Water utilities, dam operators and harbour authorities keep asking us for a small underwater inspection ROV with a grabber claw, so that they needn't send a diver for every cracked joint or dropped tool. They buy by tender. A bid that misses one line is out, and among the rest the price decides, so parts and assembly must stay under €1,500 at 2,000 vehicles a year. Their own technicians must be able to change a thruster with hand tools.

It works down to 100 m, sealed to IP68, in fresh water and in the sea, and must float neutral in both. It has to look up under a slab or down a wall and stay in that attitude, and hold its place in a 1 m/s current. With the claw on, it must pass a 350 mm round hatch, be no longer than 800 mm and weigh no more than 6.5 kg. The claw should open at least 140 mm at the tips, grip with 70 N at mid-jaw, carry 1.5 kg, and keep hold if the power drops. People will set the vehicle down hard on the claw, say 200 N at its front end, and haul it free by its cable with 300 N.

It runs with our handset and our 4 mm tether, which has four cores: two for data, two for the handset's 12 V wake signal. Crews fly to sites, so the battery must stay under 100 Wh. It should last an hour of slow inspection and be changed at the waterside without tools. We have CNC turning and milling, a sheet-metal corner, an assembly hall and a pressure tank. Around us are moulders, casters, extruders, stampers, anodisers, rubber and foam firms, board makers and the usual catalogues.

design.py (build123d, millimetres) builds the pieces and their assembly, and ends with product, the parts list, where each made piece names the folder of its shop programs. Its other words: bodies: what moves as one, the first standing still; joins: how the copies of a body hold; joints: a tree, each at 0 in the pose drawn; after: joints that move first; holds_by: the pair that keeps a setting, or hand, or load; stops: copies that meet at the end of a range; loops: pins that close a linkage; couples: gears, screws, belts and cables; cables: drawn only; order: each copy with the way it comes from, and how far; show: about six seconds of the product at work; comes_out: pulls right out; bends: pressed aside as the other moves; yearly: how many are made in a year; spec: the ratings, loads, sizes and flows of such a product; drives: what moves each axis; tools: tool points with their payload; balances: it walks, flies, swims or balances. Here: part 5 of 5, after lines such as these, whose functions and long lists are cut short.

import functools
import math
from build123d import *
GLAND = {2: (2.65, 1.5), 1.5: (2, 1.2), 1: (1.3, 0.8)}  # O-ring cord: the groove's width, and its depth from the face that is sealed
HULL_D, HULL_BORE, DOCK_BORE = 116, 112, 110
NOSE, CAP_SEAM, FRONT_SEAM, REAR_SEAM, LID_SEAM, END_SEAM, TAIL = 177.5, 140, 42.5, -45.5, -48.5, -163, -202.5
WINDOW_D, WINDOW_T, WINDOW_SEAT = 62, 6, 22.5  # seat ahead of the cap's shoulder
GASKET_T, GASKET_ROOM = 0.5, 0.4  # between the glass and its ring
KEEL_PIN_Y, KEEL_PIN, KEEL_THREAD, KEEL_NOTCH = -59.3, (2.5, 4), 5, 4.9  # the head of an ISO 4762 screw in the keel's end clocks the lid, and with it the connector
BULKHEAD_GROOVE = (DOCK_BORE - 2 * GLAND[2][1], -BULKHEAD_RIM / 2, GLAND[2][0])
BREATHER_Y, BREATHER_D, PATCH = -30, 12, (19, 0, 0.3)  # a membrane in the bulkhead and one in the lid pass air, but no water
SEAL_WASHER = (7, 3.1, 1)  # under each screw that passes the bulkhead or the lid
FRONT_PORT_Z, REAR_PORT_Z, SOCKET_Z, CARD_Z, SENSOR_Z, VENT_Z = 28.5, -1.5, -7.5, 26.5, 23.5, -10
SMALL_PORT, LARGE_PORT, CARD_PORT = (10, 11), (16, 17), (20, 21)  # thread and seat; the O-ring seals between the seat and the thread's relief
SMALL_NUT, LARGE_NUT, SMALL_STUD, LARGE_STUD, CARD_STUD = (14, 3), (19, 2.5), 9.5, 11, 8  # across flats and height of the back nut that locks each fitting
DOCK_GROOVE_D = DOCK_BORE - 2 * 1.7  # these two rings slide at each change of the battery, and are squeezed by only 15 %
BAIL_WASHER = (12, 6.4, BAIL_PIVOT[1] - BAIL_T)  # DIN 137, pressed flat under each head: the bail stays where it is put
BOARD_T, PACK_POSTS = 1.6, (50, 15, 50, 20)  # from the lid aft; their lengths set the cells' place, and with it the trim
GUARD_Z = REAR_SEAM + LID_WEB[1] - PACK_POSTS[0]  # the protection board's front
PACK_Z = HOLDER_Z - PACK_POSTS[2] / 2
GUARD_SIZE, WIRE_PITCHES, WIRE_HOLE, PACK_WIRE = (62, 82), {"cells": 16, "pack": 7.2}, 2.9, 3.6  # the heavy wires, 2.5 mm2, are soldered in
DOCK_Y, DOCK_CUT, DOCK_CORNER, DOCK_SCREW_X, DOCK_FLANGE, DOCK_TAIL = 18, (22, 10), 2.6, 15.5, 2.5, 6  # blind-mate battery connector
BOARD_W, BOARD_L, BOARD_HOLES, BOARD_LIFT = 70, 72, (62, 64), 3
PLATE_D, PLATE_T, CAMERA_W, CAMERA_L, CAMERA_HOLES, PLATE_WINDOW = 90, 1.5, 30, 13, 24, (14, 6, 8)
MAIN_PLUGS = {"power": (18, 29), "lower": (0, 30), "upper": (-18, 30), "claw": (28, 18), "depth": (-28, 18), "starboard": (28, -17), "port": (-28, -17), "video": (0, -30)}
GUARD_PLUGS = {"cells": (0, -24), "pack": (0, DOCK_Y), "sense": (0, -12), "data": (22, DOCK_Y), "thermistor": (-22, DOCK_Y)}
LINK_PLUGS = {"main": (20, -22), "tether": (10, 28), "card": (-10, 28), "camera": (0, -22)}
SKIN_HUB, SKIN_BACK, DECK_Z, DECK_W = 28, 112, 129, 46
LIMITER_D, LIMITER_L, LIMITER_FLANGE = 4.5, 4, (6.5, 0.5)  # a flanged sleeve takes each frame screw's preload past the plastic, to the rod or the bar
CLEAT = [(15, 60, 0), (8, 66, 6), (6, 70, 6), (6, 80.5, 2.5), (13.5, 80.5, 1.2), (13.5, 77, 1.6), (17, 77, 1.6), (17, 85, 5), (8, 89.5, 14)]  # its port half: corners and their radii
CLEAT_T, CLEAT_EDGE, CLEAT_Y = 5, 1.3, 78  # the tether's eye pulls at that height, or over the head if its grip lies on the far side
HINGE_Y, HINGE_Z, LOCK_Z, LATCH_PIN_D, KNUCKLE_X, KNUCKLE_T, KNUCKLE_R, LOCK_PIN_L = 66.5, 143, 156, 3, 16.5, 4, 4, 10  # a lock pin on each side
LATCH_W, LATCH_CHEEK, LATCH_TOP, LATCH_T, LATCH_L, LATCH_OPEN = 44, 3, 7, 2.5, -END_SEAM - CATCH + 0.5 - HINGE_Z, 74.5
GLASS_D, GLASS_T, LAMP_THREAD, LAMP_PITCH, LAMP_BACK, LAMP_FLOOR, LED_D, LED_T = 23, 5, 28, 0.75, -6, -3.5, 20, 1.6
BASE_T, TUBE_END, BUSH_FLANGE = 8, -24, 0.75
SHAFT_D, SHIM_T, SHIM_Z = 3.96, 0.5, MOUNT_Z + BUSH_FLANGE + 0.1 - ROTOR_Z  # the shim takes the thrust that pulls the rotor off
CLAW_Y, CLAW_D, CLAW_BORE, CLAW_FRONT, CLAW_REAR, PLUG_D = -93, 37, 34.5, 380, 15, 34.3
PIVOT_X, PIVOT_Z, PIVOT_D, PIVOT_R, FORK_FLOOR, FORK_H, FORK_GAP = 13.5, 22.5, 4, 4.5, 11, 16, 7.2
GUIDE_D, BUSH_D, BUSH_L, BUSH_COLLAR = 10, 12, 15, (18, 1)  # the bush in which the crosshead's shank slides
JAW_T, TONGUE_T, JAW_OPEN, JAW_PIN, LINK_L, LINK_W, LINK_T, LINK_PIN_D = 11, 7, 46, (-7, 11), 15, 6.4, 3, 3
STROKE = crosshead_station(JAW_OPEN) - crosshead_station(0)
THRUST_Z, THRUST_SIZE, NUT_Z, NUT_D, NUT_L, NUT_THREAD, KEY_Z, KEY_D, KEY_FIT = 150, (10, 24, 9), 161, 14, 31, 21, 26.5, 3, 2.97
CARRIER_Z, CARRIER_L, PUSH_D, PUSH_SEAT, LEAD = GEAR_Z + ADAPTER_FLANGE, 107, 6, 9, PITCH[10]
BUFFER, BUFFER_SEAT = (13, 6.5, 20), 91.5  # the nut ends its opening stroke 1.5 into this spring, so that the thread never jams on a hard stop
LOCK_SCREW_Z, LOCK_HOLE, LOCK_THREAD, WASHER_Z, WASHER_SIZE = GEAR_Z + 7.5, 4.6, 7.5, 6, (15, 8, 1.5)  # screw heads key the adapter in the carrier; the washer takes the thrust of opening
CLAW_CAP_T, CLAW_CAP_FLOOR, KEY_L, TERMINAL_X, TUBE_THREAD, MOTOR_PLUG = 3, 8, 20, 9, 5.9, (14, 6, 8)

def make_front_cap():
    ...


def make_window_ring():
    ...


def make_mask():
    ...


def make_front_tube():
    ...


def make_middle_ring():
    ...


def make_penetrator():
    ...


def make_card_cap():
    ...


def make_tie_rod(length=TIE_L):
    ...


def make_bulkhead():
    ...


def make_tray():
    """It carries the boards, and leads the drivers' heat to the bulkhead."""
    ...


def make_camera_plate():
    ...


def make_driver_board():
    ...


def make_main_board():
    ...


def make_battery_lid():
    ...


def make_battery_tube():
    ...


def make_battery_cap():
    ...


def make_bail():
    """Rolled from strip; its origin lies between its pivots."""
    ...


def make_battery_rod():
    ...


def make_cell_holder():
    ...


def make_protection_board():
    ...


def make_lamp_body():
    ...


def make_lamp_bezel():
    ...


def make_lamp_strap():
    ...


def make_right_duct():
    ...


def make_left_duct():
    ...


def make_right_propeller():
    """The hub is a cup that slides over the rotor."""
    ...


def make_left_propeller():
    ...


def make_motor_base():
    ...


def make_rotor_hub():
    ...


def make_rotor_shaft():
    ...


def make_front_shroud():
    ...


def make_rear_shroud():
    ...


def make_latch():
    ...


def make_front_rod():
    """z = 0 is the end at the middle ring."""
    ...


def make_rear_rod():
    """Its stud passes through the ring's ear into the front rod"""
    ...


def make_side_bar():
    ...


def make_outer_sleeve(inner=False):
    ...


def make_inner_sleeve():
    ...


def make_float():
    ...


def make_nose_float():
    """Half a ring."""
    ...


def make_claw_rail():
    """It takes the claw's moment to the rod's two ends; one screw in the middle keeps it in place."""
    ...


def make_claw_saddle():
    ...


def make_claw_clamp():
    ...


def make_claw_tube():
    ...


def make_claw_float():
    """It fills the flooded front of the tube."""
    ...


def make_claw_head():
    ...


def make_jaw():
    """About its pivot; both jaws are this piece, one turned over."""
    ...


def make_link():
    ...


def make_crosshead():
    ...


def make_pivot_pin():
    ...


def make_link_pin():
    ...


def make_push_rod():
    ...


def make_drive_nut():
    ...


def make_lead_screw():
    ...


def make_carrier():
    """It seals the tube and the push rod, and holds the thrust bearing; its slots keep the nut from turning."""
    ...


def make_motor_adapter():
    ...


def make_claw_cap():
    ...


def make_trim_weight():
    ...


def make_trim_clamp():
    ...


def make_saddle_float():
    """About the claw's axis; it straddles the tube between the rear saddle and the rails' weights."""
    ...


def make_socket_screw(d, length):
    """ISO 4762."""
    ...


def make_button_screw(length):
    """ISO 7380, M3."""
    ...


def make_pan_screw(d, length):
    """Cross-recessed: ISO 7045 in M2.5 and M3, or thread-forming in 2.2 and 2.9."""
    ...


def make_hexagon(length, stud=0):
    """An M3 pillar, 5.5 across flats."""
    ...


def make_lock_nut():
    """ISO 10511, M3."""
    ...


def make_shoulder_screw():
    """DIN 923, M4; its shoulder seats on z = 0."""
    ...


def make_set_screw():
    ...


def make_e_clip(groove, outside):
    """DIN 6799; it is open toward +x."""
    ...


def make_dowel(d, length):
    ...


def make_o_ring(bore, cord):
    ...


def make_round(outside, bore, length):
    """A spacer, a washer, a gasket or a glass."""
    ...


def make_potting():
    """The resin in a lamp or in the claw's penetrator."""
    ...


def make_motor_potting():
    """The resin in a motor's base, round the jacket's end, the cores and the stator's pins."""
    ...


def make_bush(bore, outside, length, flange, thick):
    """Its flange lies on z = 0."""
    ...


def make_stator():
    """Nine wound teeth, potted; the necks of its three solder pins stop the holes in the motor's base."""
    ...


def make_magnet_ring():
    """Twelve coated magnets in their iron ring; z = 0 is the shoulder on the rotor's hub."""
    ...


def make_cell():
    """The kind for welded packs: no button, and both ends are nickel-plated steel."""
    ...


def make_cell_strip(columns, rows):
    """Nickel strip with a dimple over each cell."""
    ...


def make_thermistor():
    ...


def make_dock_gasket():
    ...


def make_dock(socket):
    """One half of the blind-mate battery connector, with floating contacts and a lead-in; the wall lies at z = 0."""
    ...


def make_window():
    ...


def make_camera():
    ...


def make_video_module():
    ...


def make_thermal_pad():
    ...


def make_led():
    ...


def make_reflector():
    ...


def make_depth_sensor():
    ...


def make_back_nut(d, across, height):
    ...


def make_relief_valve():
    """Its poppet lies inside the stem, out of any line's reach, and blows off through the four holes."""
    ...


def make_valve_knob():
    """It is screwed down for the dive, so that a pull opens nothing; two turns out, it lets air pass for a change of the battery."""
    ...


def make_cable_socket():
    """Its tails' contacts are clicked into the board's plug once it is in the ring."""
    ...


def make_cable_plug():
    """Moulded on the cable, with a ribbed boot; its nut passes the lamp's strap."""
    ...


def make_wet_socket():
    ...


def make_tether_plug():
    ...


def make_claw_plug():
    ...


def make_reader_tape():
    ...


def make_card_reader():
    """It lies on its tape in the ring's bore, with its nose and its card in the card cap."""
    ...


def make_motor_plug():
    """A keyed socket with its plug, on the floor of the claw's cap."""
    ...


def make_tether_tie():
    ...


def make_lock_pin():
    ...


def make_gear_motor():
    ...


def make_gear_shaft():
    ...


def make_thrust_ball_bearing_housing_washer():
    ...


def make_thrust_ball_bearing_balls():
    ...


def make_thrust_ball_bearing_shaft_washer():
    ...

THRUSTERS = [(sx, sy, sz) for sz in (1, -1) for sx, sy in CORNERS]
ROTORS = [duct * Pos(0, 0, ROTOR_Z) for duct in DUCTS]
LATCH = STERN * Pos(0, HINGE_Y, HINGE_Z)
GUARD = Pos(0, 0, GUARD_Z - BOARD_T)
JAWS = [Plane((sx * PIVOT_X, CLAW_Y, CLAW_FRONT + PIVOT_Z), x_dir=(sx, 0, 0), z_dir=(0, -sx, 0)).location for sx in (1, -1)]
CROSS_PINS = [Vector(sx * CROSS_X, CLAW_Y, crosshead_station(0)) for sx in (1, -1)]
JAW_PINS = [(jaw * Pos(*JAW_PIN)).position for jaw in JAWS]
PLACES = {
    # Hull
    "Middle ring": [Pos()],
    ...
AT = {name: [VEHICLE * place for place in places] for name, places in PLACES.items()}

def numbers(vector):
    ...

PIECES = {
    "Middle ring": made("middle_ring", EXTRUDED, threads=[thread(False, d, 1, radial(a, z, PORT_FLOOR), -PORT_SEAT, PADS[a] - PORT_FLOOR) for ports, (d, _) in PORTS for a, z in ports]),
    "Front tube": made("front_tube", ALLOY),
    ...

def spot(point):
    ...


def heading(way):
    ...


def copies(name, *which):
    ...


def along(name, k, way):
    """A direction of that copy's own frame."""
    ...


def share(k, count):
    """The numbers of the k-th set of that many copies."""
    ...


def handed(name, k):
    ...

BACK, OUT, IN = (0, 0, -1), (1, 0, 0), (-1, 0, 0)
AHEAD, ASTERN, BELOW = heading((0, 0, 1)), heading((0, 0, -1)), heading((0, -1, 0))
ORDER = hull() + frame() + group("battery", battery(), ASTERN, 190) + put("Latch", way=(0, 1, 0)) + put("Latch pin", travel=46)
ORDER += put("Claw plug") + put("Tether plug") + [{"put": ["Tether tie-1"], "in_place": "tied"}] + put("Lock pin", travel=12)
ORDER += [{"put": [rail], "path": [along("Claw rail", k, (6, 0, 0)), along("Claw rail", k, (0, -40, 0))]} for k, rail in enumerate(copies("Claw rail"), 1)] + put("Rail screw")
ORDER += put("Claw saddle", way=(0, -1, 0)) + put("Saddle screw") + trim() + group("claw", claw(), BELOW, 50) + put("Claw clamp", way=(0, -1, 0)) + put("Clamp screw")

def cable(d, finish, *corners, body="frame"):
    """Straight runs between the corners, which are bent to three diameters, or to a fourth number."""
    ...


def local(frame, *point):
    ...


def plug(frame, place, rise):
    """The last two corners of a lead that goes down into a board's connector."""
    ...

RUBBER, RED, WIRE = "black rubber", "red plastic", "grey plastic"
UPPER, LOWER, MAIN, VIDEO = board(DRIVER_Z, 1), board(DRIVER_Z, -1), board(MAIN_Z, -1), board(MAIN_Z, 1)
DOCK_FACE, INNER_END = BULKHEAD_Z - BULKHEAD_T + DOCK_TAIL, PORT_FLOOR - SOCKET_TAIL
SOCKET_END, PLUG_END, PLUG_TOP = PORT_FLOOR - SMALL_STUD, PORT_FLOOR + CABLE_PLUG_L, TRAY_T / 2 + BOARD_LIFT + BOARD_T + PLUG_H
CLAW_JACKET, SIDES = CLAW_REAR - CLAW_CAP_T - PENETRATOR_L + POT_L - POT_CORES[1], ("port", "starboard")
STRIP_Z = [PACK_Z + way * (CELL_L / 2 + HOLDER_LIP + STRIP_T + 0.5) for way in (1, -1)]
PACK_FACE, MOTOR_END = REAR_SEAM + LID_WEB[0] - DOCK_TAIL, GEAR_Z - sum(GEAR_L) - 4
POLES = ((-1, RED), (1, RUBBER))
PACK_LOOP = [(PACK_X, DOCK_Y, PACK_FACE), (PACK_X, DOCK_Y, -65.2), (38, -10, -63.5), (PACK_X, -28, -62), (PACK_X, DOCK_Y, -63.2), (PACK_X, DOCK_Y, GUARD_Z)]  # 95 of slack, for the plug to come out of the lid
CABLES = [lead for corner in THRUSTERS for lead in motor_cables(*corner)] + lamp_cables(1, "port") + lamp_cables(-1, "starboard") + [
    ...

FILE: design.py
    cable(2, WIRE, (0, -SOCKET_END, SENSOR_Z), (0, -30, SENSOR_Z), (4, -22, 62), *plug(MAIN, MAIN_PLUGS["depth"], 14)),
    cable(2.5, WIRE, *plug(MAIN, MAIN_PLUGS["video"], 20)[::-1], (45, -22, 122), (45, 20, 120), *plug(VIDEO, LINK_PLUGS["main"], 16)),
    cable(2, WIRE, (0, INNER_END, SOCKET_Z), (0, 30, SOCKET_Z), (2, 26, 52), *plug(VIDEO, LINK_PLUGS["tether"], 20)),
    cable(1.5, WIRE, (-5, 41, CARD_Z + 12), (-5, 41, 50), *plug(VIDEO, LINK_PLUGS["card"], 22)),

    cable(1.5, WIRE, (0, PLATE_WINDOW[2], CAP_SEAM), (0, PLATE_WINDOW[2], 134), (0, 27, 130), (5, 35, 60), (-5, 35, 60), *plug(VIDEO, LINK_PLUGS["camera"], 14)),  # 160 long, for the cap to come off
    # The battery
    *[cable(PACK_WIRE, colour, *[(sx * WIRE_PITCHES["cells"] / 2, GUARD_PLUGS["cells"][1], z) for z in (STRIP_Z[0] - 0.5, GUARD_Z - BOARD_T)], body="battery") for sx, colour in POLES],
    *[cable(PACK_WIRE, colour, *[(sx * x, y, z) for x, y, z in PACK_LOOP], body="battery") for sx, colour in POLES],
    cable(2, WIRE, (9, DOCK_Y, PACK_FACE), (9, DOCK_Y, -59.6), (13, -24, -57), (30, -24, -57), *plug(GUARD, GUARD_PLUGS["data"], 18), body="battery"),
    *[cable(1, WIRE, (sx * 30, y, z), (sx * x, y, z), (sx * x, y, GUARD_Z + 8.5), *plug(GUARD, (at, GUARD_PLUGS["sense"][1]), 10.1), body="battery")
      for sx, x, y, z, at in [(1, 43.5, -10, STRIP_Z[1], 4), (1, 38, 6, STRIP_Z[0], 2), (1, 43.5, 20, STRIP_Z[1], 0), (-1, 38, 6, STRIP_Z[0], -2), (-1, 43.5, -10, STRIP_Z[1], -4)]],
    cable(1, WIRE, local(PLACES["Thermistor"][0], 0, 0, 5), local(PLACES["Thermistor"][0], 0, 0, 10), (-43.5, 4, PACK_Z + 18), (-43.5, 10, GUARD_Z + 8.5), *plug(GUARD, GUARD_PLUGS["thermistor"], 10.1), body="battery"),
]


if __name__ == "__main__":
    assembly = Compound(children=[
        *[at * make_middle_ring() for at in AT["Middle ring"]],  # Middle ring
        *[at * make_front_tube() for at in AT["Front tube"]],  # Front tube
        *[at * make_front_cap() for at in AT["Front cap"]],  # Front cap
        *[at * make_o_ring(HULL_BORE - 2 * GLAND[2][1], 2) for at in AT["Hull seal"]],  # Hull seal
        *[at * make_mask() for at in AT["Mask"]],  # Mask
        *[at * make_o_ring(WINDOW_D, 1.5) for at in AT["Window seal"]],  # Window seal
        *[at * make_window() for at in AT["Window"]],  # Window
        *[at * make_round(WINDOW_D, 56, GASKET_T) for at in AT["Window gasket"]],  # Window gasket
        *[at * make_window_ring() for at in AT["Window ring"]],  # Window ring
        *[at * make_camera_plate() for at in AT["Camera plate"]],  # Camera plate
        *[at * make_camera() for at in AT["Camera"]],  # Camera
        *[at * make_socket_screw(2, 5) for at in AT["Camera screw"]],  # Camera screw
        *[at * make_tie_rod() for at in AT["Tie rod"]],  # Tie rod
        *[at * make_bulkhead() for at in AT["Bulkhead"]],  # Bulkhead
        *[at * make_o_ring(BULKHEAD_GROOVE[0], 2) for at in AT["Bulkhead seal"]],  # Bulkhead seal
        *[at * make_round(*PATCH) for at in AT["Vent patch"]],  # Vent patch
        *[at * make_round(*SEAL_WASHER) for at in AT["Sealing washer"]],  # Sealing washer
        *[at * make_socket_screw(3, 10) for at in AT["Bulkhead screw"]],  # Bulkhead screw
        *[at * make_tray() for at in AT["Tray"]],  # Tray
        *[at * make_socket_screw(3, 12) for at in AT["Tray screw"]],  # Tray screw
        *[at * make_lock_nut() for at in AT["Tray nut"]],  # Tray nut
        *[at * make_driver_board() for at in AT["Driver board"]],  # Driver board
        *[at * make_thermal_pad() for at in AT["Thermal pad"]],  # Thermal pad
        *[at * make_main_board() for at in AT["Main board"]],  # Main board
        *[at * make_video_module() for at in AT["Video module"]],  # Video module
        *[at * make_round(6, 3.2, BOARD_LIFT) for at in AT["Board spacer"]],  # Board spacer
        *[at * make_socket_screw(3, 16) for at in AT["Board screw"]],  # Board screw
        *[at * make_lock_nut() for at in AT["Board nut"]],  # Board nut
        *[at * make_dock(True) for at in AT["Dock socket"]],  # Dock socket
        *[at * make_dock_gasket() for at in AT["Dock gasket"]],  # Dock gasket
        *[at * make_socket_screw(3, 8) for at in AT["Dock screw"]],  # Dock screw
        *[at * make_cable_socket() for at in AT["Cable socket"]],  # Cable socket
        *[at * make_cable_plug() for at in AT["Cable plug"]],  # Cable plug
        *[at * make_penetrator() for at in AT["Penetrator"]],  # Penetrator
        *[at * make_potting() for at in AT["Potting"]],  # Potting
        *[at * make_o_ring(8.5, 1.5) for at in AT["Small port seal"]],  # Small port seal
        *[at * make_o_ring(14.5, 1.5) for at in AT["Large port seal"]],  # Large port seal
        *[at * make_o_ring(18.5, 1.5) for at in AT["Card seal"]],  # Card seal
        *[at * make_depth_sensor() for at in AT["Depth sensor"]],  # Depth sensor
        *[at * make_relief_valve() for at in AT["Relief valve"]],  # Relief valve
        *[at * make_valve_knob() for at in AT["Valve knob"]],  # Valve knob
        *[at * make_wet_socket() for at in AT["Wet socket"]],  # Wet socket
        *[at * make_back_nut(SMALL_PORT[0], *SMALL_NUT) for at in AT["Small back nut"]],  # Small back nut
        *[at * make_back_nut(LARGE_PORT[0], *LARGE_NUT) for at in AT["Large back nut"]],  # Large back nut
        *[at * make_tether_plug() for at in AT["Tether plug"]],  # Tether plug
        *[at * make_claw_plug() for at in AT["Claw plug"]],  # Claw plug
        *[at * make_card_cap() for at in AT["Card cap"]],  # Card cap
        *[at * make_card_reader() for at in AT["Card reader"]],  # Card reader
        *[at * make_reader_tape() for at in AT["Reader tape"]],  # Reader tape
        *[at * make_tether_tie() for at in AT["Tether tie"]],  # Tether tie
        *[at * make_battery_lid() for at in AT["Battery lid"]],  # Battery lid
        *[at * make_o_ring(DOCK_GROOVE_D, 2) for at in AT["Dock seal"]],  # Dock seal
        *[at * make_dock(False) for at in AT["Dock plug"]],  # Dock plug
        *[at * make_battery_tube() for at in AT["Battery tube"]],  # Battery tube
        *[at * make_socket_screw(*KEEL_PIN) for at in AT["Keel pin"]],  # Keel pin
        *[at * make_battery_cap() for at in AT["Battery cap"]],  # Battery cap
        *[at * make_bail() for at in AT["Bail"]],  # Bail
        *[at * make_round(*BAIL_WASHER) for at in AT["Bail washer"]],  # Bail washer
        *[at * make_shoulder_screw() for at in AT["Bail screw"]],  # Bail screw
        *[at * make_battery_rod() for at in AT["Battery rod"]],  # Battery rod
        *[at * make_socket_screw(3, 10) for at in AT["Lid screw"]],  # Lid screw
        *[at * make_hexagon(PACK_POSTS[0]) for at in AT["Lid post"]],  # Lid post
        *[at * make_protection_board() for at in AT["Protection board"]],  # Protection board
        *[at * make_hexagon(PACK_POSTS[1], 6) for at in AT["Short post"]],  # Short post
        *[at * make_hexagon(PACK_POSTS[2], 6) for at in AT["Long post"]],  # Long post
        *[at * make_hexagon(PACK_POSTS[3], 6) for at in AT["Foot post"]],  # Foot post
        *[at * make_cell_holder() for at in AT["Cell holder"]],  # Cell holder
        *[at * make_cell() for at in AT["Cell"]],  # Cell
        *[at * make_cell_strip(2, 2) for at in AT["Square strip"]],  # Square strip
        *[at * make_cell_strip(4, 1) for at in AT["Long strip"]],  # Long strip
        *[at * make_cell_strip(2, 1) for at in AT["End strip"]],  # End strip
        *[at * make_thermistor() for at in AT["Thermistor"]],  # Thermistor
        *[at * make_right_duct() for at in AT["Right duct"]],  # Right duct
        *[at * make_left_duct() for at in AT["Left duct"]],  # Left duct
        *[at * make_motor_base() for at in AT["Motor base"]],  # Motor base
        *[at * make_stator() for at in AT["Stator"]],  # Stator
        *[at * make_motor_potting() for at in AT["Motor potting"]],  # Motor potting
        *[at * make_bush(4, 5.55, 4, 9.5, BUSH_FLANGE) for at in AT["Rotor bush"]],  # Rotor bush
        *[at * make_rotor_hub() for at in AT["Rotor hub"]],  # Rotor hub
        *[at * make_rotor_shaft() for at in AT["Rotor shaft"]],  # Rotor shaft
        *[at * make_magnet_ring() for at in AT["Magnet ring"]],  # Magnet ring
        *[at * make_round(8, 4.02, SHIM_T) for at in AT["Shaft shim"]],  # Shaft shim
        *[at * make_e_clip(3.2, 7) for at in AT["Shaft clip"]],  # Shaft clip
        *[at * make_right_propeller() for at in AT["Right propeller"]],  # Right propeller
        *[at * make_left_propeller() for at in AT["Left propeller"]],  # Left propeller
        *[at * make_pan_screw(2.5, 6) for at in AT["Propeller screw"]],  # Propeller screw
        *[at * make_socket_screw(2.5, 8) for at in AT["Motor screw"]],  # Motor screw
        *[at * make_pan_screw(2.9, 9.5) for at in AT["Lug screw"]],  # Lug screw
        *[at * make_lamp_body() for at in AT["Lamp body"]],  # Lamp body
        *[at * make_led() for at in AT["LED"]],  # LED
        *[at * make_reflector() for at in AT["Reflector"]],  # Reflector
        *[at * make_o_ring(GLASS_D, 1) for at in AT["Lamp seal"]],  # Lamp seal
        *[at * make_round(GLASS_D, 0, GLASS_T) for at in AT["Lamp glass"]],  # Lamp glass
        *[at * make_lamp_bezel() for at in AT["Lamp bezel"]],  # Lamp bezel
        *[at * make_o_ring(10, 2) for at in AT["Lamp cushion"]],  # Lamp cushion
        *[at * make_lamp_strap() for at in AT["Lamp strap"]],  # Lamp strap
        *[at * make_pan_screw(2.9, 9.5) for at in AT["Strap screw"]],  # Strap screw
        *[at * make_front_shroud() for at in AT["Front shroud"]],  # Front shroud
        *[at * make_rear_shroud() for at in AT["Rear shroud"]],  # Rear shroud
        *[at * make_front_rod() for at in AT["Front rod"]],  # Front rod
        *[at * make_rear_rod() for at in AT["Rear rod"]],  # Rear rod
        *[at * make_bush(3.2, LIMITER_D, LIMITER_L + LIMITER_FLANGE[1], *LIMITER_FLANGE) for at in AT["Limiter"]],  # Limiter
        *[at * make_pan_screw(3, 10) for at in AT["Rod screw"]],  # Rod screw
        *[at * make_side_bar() for at in AT["Side bar"]],  # Side bar
        *[at * make_button_screw(10) for at in AT["Bar screw"]],  # Bar screw
        *[at * make_outer_sleeve() for at in AT["Outer sleeve"]],  # Outer sleeve
        *[at * make_inner_sleeve() for at in AT["Inner sleeve"]],  # Inner sleeve
        *[at * make_float() for at in AT["Float"]],  # Float
        *[at * make_nose_float() for at in AT["Nose float"]],  # Nose float
        *[at * make_pan_screw(2.2, 16) for at in AT["Sleeve screw"]],  # Sleeve screw
        *[at * make_latch() for at in AT["Latch"]],  # Latch
        *[at * make_dowel(LATCH_PIN_D, LATCH_W + 1) for at in AT["Latch pin"]],  # Latch pin
        *[at * make_lock_pin() for at in AT["Lock pin"]],  # Lock pin
        *[at * make_claw_rail() for at in AT["Claw rail"]],  # Claw rail
        *[at * make_socket_screw(3, 8) for at in AT["Rail screw"]],  # Rail screw
        *[at * make_claw_saddle() for at in AT["Claw saddle"]],  # Claw saddle
        *[at * make_socket_screw(3, 10) for at in AT["Saddle screw"]],  # Saddle screw
        *[at * make_claw_clamp() for at in AT["Claw clamp"]],  # Claw clamp
        *[at * make_socket_screw(3, 10) for at in AT["Clamp screw"]],  # Clamp screw
        *[at * make_claw_tube() for at in AT["Claw tube"]],  # Claw tube
        *[at * make_button_screw(6) for at in AT["Tube screw"]],  # Tube screw
        *[at * make_claw_head() for at in AT["Claw head"]],  # Claw head
        *[at * make_bush(GUIDE_D + 0.02, BUSH_D + 0.05, BUSH_L, *BUSH_COLLAR) for at in AT["Rod bush"]],  # Rod bush
        *[at * make_claw_float() for at in AT["Claw float"]],  # Claw float
        *[at * make_carrier() for at in AT["Carrier"]],  # Carrier
        *[at * make_o_ring(CLAW_BORE - 2 * GLAND[2][1], 2) for at in AT["Claw seal"]],  # Claw seal
        *[at * make_o_ring(PUSH_D, 1.5) for at in AT["Rod seal"]],  # Rod seal
        *[at * make_claw_cap() for at in AT["Claw cap"]],  # Claw cap
        *[at * make_motor_plug() for at in AT["Motor plug"]],  # Motor plug
        *[at * make_gear_motor() for at in AT["Gear motor"]],  # Gear motor
        *[at * make_gear_shaft() for at in AT["Gear motor shaft"]],  # Gear motor shaft
        *[at * make_motor_adapter() for at in AT["Motor adapter"]],  # Motor adapter
        *[at * make_socket_screw(3, 14) for at in AT["Adapter screw"]],  # Adapter screw
        *[at * make_socket_screw(2.5, 4) for at in AT["Lock screw"]],  # Lock screw
        *[at * make_round(*WASHER_SIZE) for at in AT["Thrust washer"]],  # Thrust washer
        *[at * make_lead_screw() for at in AT["Lead screw"]],  # Lead screw
        *[at * make_set_screw() for at in AT["Set screw"]],  # Set screw
        *[at * make_thrust_ball_bearing_housing_washer() for at in AT["Thrust housing washer"]],  # Thrust housing washer
        *[at * make_thrust_ball_bearing_balls() for at in AT["Thrust balls"]],  # Thrust balls
        *[at * make_thrust_ball_bearing_shaft_washer() for at in AT["Thrust shaft washer"]],  # Thrust shaft washer
        *[at * make_drive_nut() for at in AT["Drive nut"]],  # Drive nut
        *[at * make_round(*BUFFER) for at in AT["Buffer"]],  # Buffer
        *[at * make_dowel(KEY_D, KEY_L) for at in AT["Key pin"]],  # Key pin
        *[at * make_push_rod() for at in AT["Push rod"]],  # Push rod
        *[at * make_crosshead() for at in AT["Crosshead"]],  # Crosshead
        *[at * make_link() for at in AT["Link"]],  # Link
        *[at * make_link_pin() for at in AT["Link pin"]],  # Link pin
        *[at * make_e_clip(2.3, 6) for at in AT["Link clip"]],  # Link clip
        *[at * make_jaw() for at in AT["Jaw"]],  # Jaw
        *[at * make_pivot_pin() for at in AT["Pivot pin"]],  # Pivot pin
        *[at * make_e_clip(3.2, 7) for at in AT["Pivot clip"]],  # Pivot clip
        *[at * make_trim_weight() for at in AT["Trim weight"]],  # Trim weight
        *[at * make_trim_clamp() for at in AT["Trim clamp"]],  # Trim clamp
        *[at * make_socket_screw(3, 25) for at in AT["Trim screw"]],  # Trim screw
        *[at * make_socket_screw(3, 12) for at in AT["Weight screw"]],  # Weight screw
        *[at * make_saddle_float() for at in AT["Saddle float"]],  # Saddle float
    ])

ROTOR_NAMES = [f"{'front' if sz > 0 else 'rear'} {'upper' if sy > 0 else 'lower'} {'port' if sx > 0 else 'starboard'} thruster" for sx, sy, sz in THRUSTERS]
SCREW_TURN = round(STROKE / LEAD * 360)
BATTERY = ["Battery lid", "Dock seal", "Dock plug", "Battery tube", "Keel pin", "Battery cap", "Bail washer", "Bail screw", "Battery rod", "Lid screw", "Lid post", "Protection board", "Short post", "Long post", "Foot post", "Cell holder", "Cell", "Square strip", "Long strip", "End strip", "Thermistor"]
STRIP_CELLS = {"Square strip-1": (7, 8, 11, 12), "Square strip-2": (5, 6, 9, 10), "Square strip-3": (1, 2, 5, 6), "Square strip-4": (3, 4, 7, 8), "Long strip-1": (9, 10, 11, 12), "End strip-1": (3, 4), "End strip-2": (1, 2)}
UPRIGHT = heading((0, 1, 0))
UNLOCKED = {f"{side} lock pin": LOCK_PIN_L + 1 for side in SIDES}


def pairs(first, second, how):
    """Joins each copy of the first piece to its own copy of the second."""
    return [[copy, f"{second}-{k * len(AT[second]) // len(AT[first]) + 1}", how] for k, copy in enumerate(copies(first))]


def swim(surge, heave, yaw, turns):
    """How the controller mixes the eight thrusters."""
    return {name: round(turns * 360 * sx * sy * sz * (surge * sz + heave * sy + yaw * sx * sz)) for name, (sx, sy, sz) in zip(ROTOR_NAMES, THRUSTERS)}


product = {
    "name": "Eight-thruster inspection ROV with grabber claw",
    "yearly": 2000,
    "pieces": PIECES,
    "bodies": {
        "frame": ["Middle ring-1"],
        **{name: [f"{piece}-{k}" for piece in ("Rotor hub", "Rotor shaft", "Magnet ring", "Shaft shim", "Shaft clip")] + copies(*handed("propeller", k)) + copies("Propeller screw", *share(k, 2)) for k, name in enumerate(ROTOR_NAMES, 1)},
        "claw screw": ["Lead screw-1", "Gear motor shaft-1", "Set screw-1", "Thrust shaft washer-1"],
        "push rod": ["Push rod-1", "Drive nut-1", "Key pin-1", "Crosshead-1"] + copies("Link pin", 1, 2) + copies("Link clip", 1, 2),
        **{f"{side} link": copies("Link", k) for k, side in enumerate(SIDES, 1)},
        **{f"{side} jaw": [f"Jaw-{k}", f"Link pin-{k + 2}", f"Link clip-{k + 2}"] for k, side in enumerate(SIDES, 1)},
        "battery": [copy for name in BATTERY for copy in copies(name)] + copies("Hull seal", 5, 6, 7, 8) + copies("Dock screw", 3, 4) + copies("Sealing washer", *range(13, 21)) + ["Dock gasket-2", "Vent patch-2"],
        "bail": ["Bail-1"],
        "latch": ["Latch-1", "Latch pin-1"],
        **{f"{side} lock pin": [f"Lock pin-{k}"] for k, side in enumerate(SIDES, 1)},
    },
    # Screws, studs, the ports' fittings and their back nuts take a medium threadlocker; silicone grease goes only on the O-rings, the card's cap and the valve's knob.
    # The claw's lead screw, its thrust bearing and its thrust washer take lithium grease before the carrier is closed.
    # Threadlocker cracks PC-ABS, so the sixteen frame screws have a dry nylon patch instead; they take 0.6 N m.
    "joins": [
        *pairs("Stator", "Motor base", "glue"), *pairs("Rotor bush", "Motor base", "press"), *pairs("Rotor shaft", "Rotor hub", "press"), *pairs("Magnet ring", "Rotor hub", "glue"),
        *pairs("Shaft clip", "Rotor shaft", "snap"), *pairs("Link clip", "Link pin", "snap"), *pairs("Pivot clip", "Pivot pin", "snap"),
        *[[resin, cup, "glue"] for resin, cup in zip(copies("Potting"), copies("Lamp body") + copies("Penetrator"))],
        *pairs("Motor potting", "Motor base", "glue"), *pairs("Motor potting", "Stator", "glue"),
        ["Vent patch-1", "Bulkhead-1", "glue"], ["Vent patch-2", "Battery lid-1", "glue"],
        ["Motor plug-1", "Claw cap-1", "glue"],
        *pairs("LED", "Lamp body", "glue"), *pairs("Reflector", "LED", "glue"), *pairs("Thermal pad", "Tray", "glue"), *pairs("Nose float", "Front cap", "glue"),
        *[[strip, cell, "weld"] for strip, cells in STRIP_CELLS.items() for cell in copies("Cell", *cells)],  # resistance spot welds, nickel strip on the cells' steel ends
        ["Thermistor-1", "Cell-5", "glue"], ["Card reader-1", "Reader tape-1", "glue"], ["Reader tape-1", "Middle ring-1", "glue"], ["Latch pin-1", "Latch-1", "press"],
        ["Rod bush-1", "Claw head-1", "press"], ["Key pin-1", "Drive nut-1", "press"], ["Thrust housing washer-1", "Carrier-1", "press"],
        ["Saddle float-1", "Claw tube-1", "glue"], *[[clamp, rod, "clamp"] for clamp, rod in zip(copies("Trim clamp"), copies("Rear rod", 3, 4))],
    ],
    "joints": [
        *[{"name": name, "type": "hinge", "on": "frame", "moves": name, "at": spot(ROTORS[k].position), "axis": along("Rotor hub", k + 1, (0, 0, 1))} for k, name in enumerate(ROTOR_NAMES)],
        {"name": "claw", "type": "hinge", "on": "frame", "moves": "claw screw", "at": spot((0, CLAW_Y, THRUST_Z)), "axis": ASTERN, "range": [0, SCREW_TURN]},
        {"name": "push rod", "type": "slide", "on": "frame", "moves": "push rod", "at": spot((0, CLAW_Y, NUT_Z)), "axis": AHEAD, "range": [0, round(STROKE, 2)]},
        *[{"name": f"{side} link", "type": "hinge", "on": "push rod", "moves": f"{side} link", "at": spot(pin), "axis": UPRIGHT} for side, pin in zip(SIDES, CROSS_PINS)],
        *[{"name": f"{side} jaw", "type": "hinge", "on": "frame", "moves": f"{side} jaw", "at": spot(JAWS[k].position), "axis": along("Jaw", k + 1, BACK), "range": [0, JAW_OPEN]} for k, side in enumerate(SIDES)],
        {"name": "latch", "type": "hinge", "on": "frame", "moves": "latch", "at": spot(LATCH.position), "axis": along("Latch", 1, IN), "range": [0, LATCH_OPEN], "after": UNLOCKED, "holds_by": "hand"},  # shut, it is the lock pins that hold it
        *[{"name": name, "type": "slide", "on": "latch", "moves": name, "at": numbers(AT["Lock pin"][k].position), "axis": along("Lock pin", k + 1, (0, 0, 1)), "range": [0, out], "comes_out": True} for k, (name, out) in enumerate(UNLOCKED.items())],
        {"name": "battery", "type": "slide", "on": "frame", "moves": "battery", "at": spot((0, 0, REAR_SEAM)), "axis": ASTERN, "range": [0, 145], "comes_out": True, "after": {**UNLOCKED, "latch": LATCH_OPEN}},
        {"name": "bail", "type": "hinge", "on": "battery", "moves": "bail", "at": numbers(AT["Bail"][0].position), "axis": along("Bail", 1, OUT), "range": [0, 180], "holds_by": ["Bail washer-1", "Bail-1"]},
    ],
    "stops": [{"joint": "latch", "at": LATCH_OPEN, "between": ["Latch-1", "Rear shroud-1"]}],
    "bends": [["Buffer-1", "Drive nut-1"]],
    "loops": [{"between": [f"{side} link", f"{side} jaw"], "at": spot(pin), "axis": UPRIGHT} for side, pin in zip(SIDES, JAW_PINS)],
    "couples": [{"follows": "push rod", "drive": "claw", "ratio": LEAD / 360, "between": ["Drive nut-1", "Lead screw-1"]}],
    "drives": [
        *[{"joint": name, "by": [f"Stator-{k}", f"Magnet ring-{k}"], "rated": 0.085, "peak": 0.13, "speed": 3800 * 6} for k, name in enumerate(ROTOR_NAMES, 1)],
        {"joint": "claw", "by": ["Gear motor-1", "Gear motor shaft-1"], "rated": 0.8, "peak": 1.05, "speed": 110 * 6},
    ],
    "tools": [{"on": "Claw head-1", "at": spot((0, CLAW_Y, CLAW_FRONT + PIVOT_Z + 60)), "payload_kg": 1.5}],
    # Trim: as drawn, with claw and cables, it weighs 5.57 kg and displaces 5.46 l. A weight is 26 g in water: sea water takes five more than fresh, and eight stand in for the claw with its float and mount.
    #   Each vehicle has seventeen, with M3x40 and M3x50 screws for the taller stacks; those that a case doesn't need stay ashore. The count sets the lift, and the stack is slid along its rods until the vehicle lies level.
    #   Case             on the rods               under the rails   rises with   buoyancy above the centre of gravity
    #   claw, sea        6, rear rods, z = -90     3                 28 g         6.1   (as drawn)
    #   claw, fresh      4, rear rods, z = -73     none              21 g         4.8
    #   no claw, sea     17, front rods, z = 69    -                 15 g         7.3
    #   no claw, fresh   12, front rods, z = 102   -                 23 g         5.0
    #   The stack slides from -60 to -112 and from 15 to 113, and a weight that is moved between rods and rails shifts 4.5 kg mm. The righting arm is small, so that the thrusters can hold any attitude.
    #   in the jaws about 1 kg is held level, and 1.5 kg is lifted stern first, with the claw hanging down.
    "balances": True,
    # Rails: the 6S2P pack gives 22.2 V (25.2 V full) through the protection board's 30 A fuse and cut-off switches, by wires of 2.5 mm2, to the dock connector: 19.3 A rated, 27.3 A at the peak.
    #   From there 22.2 V goes to each driver board (8 A, 12 A at the peak, 1.5 mm2) and to the main board (3.3 A), which makes 5 V 1.2 A for the video module and 3.3 V 0.2 A for logic.
    # On and off: the handset sends its own 12 V, 5 mA down two cores of the tether and two of the dock's signal contacts, into an optocoupler on the protection board; that boots the monitor, precharges the vehicle and closes the switches.
    #   The pack puts no voltage on those contacts: with the cores open, cut, shorted or wet it sleeps, and the dock is dead. The charger plugs into the dock connector of the battery, and wakes it in the same way.
    # Thrusters: four sensorless drivers on each driver board, 2 A each and 3 A at the peak, one three-core cable from a socket on the ring to each stator.
    #   The main board sets speed and direction by the signal leads, and reads each driver's speed, current and faults back over I2C; 2k2 hold each speed input low while the controller is in reset.
    # Claw: an H-bridge on the main board with its current limit set for 0.9 N m at the gear motor's shaft, through the lower wet socket and the claw's cable to the gear motor; the controller reads its shunt, and cuts the motor off once the jaws stand still, on a load, shut or at the buffer.
    # Lamps: two constant-current drivers on the main board, 1.4 A each, one three-core cable from a socket on the ring to each LED.
    #   The third core comes from a PTC thermistor beside the LED, which turns the driver's current down without the controller: in air a lamp settles at about 75 C.
    # Heat: the stators are cooled by the water that runs through them, and without water the propellers don't load them; the drivers and the video module are cooled through their pads, the tray and the bulkhead.
    # Sensors: gyroscope, accelerometer and compass on the main board; the depth sensor on its I2C lead; camera, card and tether on the video module.
    # Battery: twelve high-rate cells of 3.7 V, 2.2 Ah and 20 A, so 40 A; five balance wires and the thermistor go to the protection board, which reports through optocouplers and the dock's other two signal contacts.
    # Stop: there is no button on the vehicle; the pilot's motor lock, or loss of the link, takes the speed signal from all drivers, and the handset's switch cuts the supply.
    "cables": CABLES,
    "order": ORDER,
    "show": [
        {"light": True, "move": swim(1, 0, 0, 4), "seconds": 1.2, "steady": True},
        {"move": {**swim(1, 0.5, 0, 6), "claw": SCREW_TURN}, "seconds": 2, "steady": True},
        {"move": swim(1, 0.4, 0.3, 9), "seconds": 0.8, "steady": True},
        {"move": {**swim(0, 1, 0, 3), "claw": 0}, "seconds": 2, "steady": True},
    ],
    "spec": {
        "size": [None, 267, None],
        "grams": 5000,
        "volts": 22.2,
        "ip": 68,
        "loads": [{"on": "Claw head-1", "newtons": 15, "way": BELOW, "at": spot((0, CLAW_Y, CLAW_FRONT + PIVOT_Z))},  # the payload
                  {"on": "Claw head-1", "newtons": 200, "way": UPRIGHT, "at": spot((0, CLAW_Y, CLAW_FRONT + PIVOT_Z))},  # set down hard on the claw
                  {"on": "Rear shroud-1", "newtons": 55, "way": UPRIGHT, "at": spot((0, CLEAT[2][1], -DECK_Z - CLEAT_T / 2))},  # lifted by the tether
                  {"on": "Rear shroud-1", "newtons": 300, "way": heading((0, 0.5, -0.87)), "at": spot((0, CLEAT_Y, -DECK_Z - CLEAT_T / 2))},  # hauled free by one person
                  {"on": "Rear shroud-1", "newtons": 300, "way": heading((0, 0.5, -0.87)), "at": spot((0, CLEAT[-1][1], -DECK_Z - CLEAT_T / 2))}],  # the same, with the eye laid back over the cleat's head
        "work": [{"drive": "claw", "by": "motor", "out": "port jaw", "travel": JAW_OPEN, "newtons": 70 * 60, "rated": 800}],
    },
}
